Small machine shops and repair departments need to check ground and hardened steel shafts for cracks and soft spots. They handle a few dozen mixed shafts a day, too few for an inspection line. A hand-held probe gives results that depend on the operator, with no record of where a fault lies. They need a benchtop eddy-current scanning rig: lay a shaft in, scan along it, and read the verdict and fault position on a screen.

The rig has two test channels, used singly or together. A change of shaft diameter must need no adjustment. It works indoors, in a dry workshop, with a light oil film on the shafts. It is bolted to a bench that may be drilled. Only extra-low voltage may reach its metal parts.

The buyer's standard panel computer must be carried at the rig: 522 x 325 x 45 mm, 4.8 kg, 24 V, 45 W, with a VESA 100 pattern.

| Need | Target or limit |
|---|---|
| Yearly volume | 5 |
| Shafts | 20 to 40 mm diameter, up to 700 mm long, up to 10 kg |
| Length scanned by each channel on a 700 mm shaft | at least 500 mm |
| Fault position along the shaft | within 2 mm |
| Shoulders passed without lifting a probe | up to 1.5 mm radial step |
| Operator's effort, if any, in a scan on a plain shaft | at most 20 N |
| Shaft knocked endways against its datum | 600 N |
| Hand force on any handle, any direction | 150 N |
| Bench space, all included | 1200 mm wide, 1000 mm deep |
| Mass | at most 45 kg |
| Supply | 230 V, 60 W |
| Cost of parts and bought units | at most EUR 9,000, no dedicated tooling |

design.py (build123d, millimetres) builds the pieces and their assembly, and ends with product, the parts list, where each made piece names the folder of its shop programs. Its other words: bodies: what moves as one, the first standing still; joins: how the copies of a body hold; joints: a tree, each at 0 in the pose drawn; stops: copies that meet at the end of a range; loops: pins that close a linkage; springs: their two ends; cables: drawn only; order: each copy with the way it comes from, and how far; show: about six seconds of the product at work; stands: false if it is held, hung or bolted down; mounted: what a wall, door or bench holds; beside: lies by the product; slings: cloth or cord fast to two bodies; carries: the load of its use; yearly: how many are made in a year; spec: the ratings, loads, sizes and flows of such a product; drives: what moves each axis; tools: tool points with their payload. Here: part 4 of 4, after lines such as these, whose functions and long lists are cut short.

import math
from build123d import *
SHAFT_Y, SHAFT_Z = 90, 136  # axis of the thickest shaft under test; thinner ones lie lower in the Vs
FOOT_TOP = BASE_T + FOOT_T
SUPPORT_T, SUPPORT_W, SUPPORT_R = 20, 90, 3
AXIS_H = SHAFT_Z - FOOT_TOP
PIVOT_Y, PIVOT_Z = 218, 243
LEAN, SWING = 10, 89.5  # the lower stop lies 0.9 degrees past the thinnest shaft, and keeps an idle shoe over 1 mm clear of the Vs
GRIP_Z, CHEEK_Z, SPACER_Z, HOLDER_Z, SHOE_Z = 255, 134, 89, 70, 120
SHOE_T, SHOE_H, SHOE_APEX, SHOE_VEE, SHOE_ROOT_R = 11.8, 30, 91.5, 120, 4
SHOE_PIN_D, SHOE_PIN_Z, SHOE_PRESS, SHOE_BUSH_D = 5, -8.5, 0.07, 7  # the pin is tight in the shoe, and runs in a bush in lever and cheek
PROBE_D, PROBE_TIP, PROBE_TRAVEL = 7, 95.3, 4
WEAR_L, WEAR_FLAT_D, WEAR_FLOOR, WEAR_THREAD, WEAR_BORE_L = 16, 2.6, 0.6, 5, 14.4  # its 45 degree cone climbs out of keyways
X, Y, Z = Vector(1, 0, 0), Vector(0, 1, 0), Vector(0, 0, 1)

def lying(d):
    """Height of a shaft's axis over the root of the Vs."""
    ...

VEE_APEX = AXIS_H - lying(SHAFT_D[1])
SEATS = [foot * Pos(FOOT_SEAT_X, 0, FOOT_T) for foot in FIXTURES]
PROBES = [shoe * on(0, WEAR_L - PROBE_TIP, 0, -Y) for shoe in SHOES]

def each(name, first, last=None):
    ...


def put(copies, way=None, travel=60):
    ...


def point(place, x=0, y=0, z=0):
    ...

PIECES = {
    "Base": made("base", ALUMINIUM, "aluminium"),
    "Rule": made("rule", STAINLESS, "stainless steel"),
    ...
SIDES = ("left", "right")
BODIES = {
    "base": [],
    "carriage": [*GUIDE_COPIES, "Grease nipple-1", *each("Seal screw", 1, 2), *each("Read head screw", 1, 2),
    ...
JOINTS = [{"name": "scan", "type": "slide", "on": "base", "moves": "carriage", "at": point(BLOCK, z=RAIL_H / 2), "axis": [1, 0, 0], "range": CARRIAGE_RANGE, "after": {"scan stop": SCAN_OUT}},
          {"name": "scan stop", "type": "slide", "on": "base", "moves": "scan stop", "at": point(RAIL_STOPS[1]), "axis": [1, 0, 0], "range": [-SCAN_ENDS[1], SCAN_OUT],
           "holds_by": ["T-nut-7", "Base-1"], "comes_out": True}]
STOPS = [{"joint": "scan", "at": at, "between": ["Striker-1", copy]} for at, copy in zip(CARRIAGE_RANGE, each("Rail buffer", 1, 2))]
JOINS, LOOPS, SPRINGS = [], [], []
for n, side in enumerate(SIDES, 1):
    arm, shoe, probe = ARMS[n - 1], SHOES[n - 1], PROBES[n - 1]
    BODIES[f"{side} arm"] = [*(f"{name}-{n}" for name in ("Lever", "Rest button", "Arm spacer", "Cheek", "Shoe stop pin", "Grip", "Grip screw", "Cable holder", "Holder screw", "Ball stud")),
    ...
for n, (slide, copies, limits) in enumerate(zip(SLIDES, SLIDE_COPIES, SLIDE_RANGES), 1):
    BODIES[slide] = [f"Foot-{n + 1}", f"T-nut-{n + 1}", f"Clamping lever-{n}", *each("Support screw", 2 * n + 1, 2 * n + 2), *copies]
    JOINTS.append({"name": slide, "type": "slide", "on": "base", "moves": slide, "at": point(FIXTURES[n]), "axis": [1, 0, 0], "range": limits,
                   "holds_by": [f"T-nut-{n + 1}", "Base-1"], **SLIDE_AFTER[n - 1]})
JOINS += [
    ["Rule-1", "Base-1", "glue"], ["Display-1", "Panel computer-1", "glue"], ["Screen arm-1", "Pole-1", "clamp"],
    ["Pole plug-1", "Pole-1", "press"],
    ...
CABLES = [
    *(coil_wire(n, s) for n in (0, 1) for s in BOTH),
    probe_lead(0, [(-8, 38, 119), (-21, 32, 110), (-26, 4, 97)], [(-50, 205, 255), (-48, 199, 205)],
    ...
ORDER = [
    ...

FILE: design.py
    put("@screen arm", Z, 80), put("Collar screw-1", Y, 55), put("Pole plug-1", Z, 20), put("@supply", Y, 40), put(each("Hanger screw", 1, 2), Y, 15),
    put(["Panel computer-1", "Display-1"], -Y), put(each("Screen screw", 1, 4), Y, 20), put("Dongle-1", X, 15),
    put("Ferrite sleeve-1", -X, 30), {"put": each("Strap", 1, 3), "in_place": "wound"},
]


def seated(d):
    """Swing, tilt and probe travel with the shoe's V on a plain shaft of diameter d that lies in the V supports; the ranges take all of SHAFT_D."""
    deep, drop = SHOE_APEX + d / 2 / math.sin(math.radians(SHOE_VEE / 2)), PIVOT_Z - FOOT_TOP - VEE_APEX - lying(d)
    arm, shoe, span = SHOE_Z + SHOE_PIN_Z, math.hypot(deep, SHOE_PIN_Z), math.hypot(PIVOT_Y - SHAFT_Y, drop)
    swing = math.atan2(PIVOT_Y - SHAFT_Y, -drop) - math.acos((arm**2 + span**2 - shoe**2) / (2 * arm * span))
    tilt = math.acos((arm**2 + shoe**2 - span**2) / (2 * arm * shoe)) - math.atan2(deep, SHOE_PIN_Z)
    return {"arm": round(math.degrees(swing) - LEAN, 1), "shoe": round(math.degrees(tilt), 1), "probe": round(PROBE_TIP - deep + d / 2, 1)}


SEATED = seated(30)

product = {
    "name": "Benchtop NDT test scanning rig",
    "yearly": 5,
    "pieces": PIECES,
    "bodies": BODIES,
    "joins": JOINS,
    "joints": JOINTS,
    "stops": STOPS,
    "loops": LOOPS,
    "springs": SPRINGS,
    "slings": [["Cable chain-1", "base", "carriage"]],
    "cables": CABLES,
    "order": ORDER,
    "drives": [],  # every axis is moved by hand
    "tools": [{"on": f"Wear cap-{n}", "at": point(probe, z=WEAR_L), "payload_kg": 0} for n, probe in enumerate(PROBES, 1)],  # the probes only touch the shaft
    "show": [  # the carriage goes out with its arms raised, and scans toward the stop disc, so that the shoes' drag holds the shaft on its datum
        {"move": {"scan": 540}, "seconds": 1.4},
        {"move": {"left arm": SEATED["arm"]}, "seconds": 0.9},
        {"move": {f"{side} {joint}": at for side in SIDES for joint, at in SEATED.items()}, "seconds": 0.9},
        {"move": {"scan": -90}, "seconds": 2.2, "steady": True},
        {"move": {f"{side} {joint}": 0 for side in SIDES for joint in SEATED}, "seconds": 0.9},
        {"move": {"scan": 0}, "seconds": 0.4},
    ],
    "carries": [{"on": each("V support", 1, 2), "newtons": 100}],
    "stands": False,
    "mounted": ["Base-1", "Pole foot-1"],  # four M8 and one M10 through the bench; these bolts belong to the bench
    "beside": ["Instrument tray-1", *each("Rubber foot", 1, 4)],
    "spec": {
        "grams": 36000,
        "volts": 230, "watts": 60,
        "mates": [["Screen plate-1", "VESA 100"]],
        "loads": [*({"joint": f"{side} arm", "newtons": 150} for side in SIDES),  # a hand's full force on a grip
                  {"on": "Stop disc-1", "newtons": 600, "way": [-1, 0, 0], "at": point(SEATS[0], SUPPORT_T / 2, 0, AXIS_H)}],  # a 10 kg shaft slid against the stop
    },
}
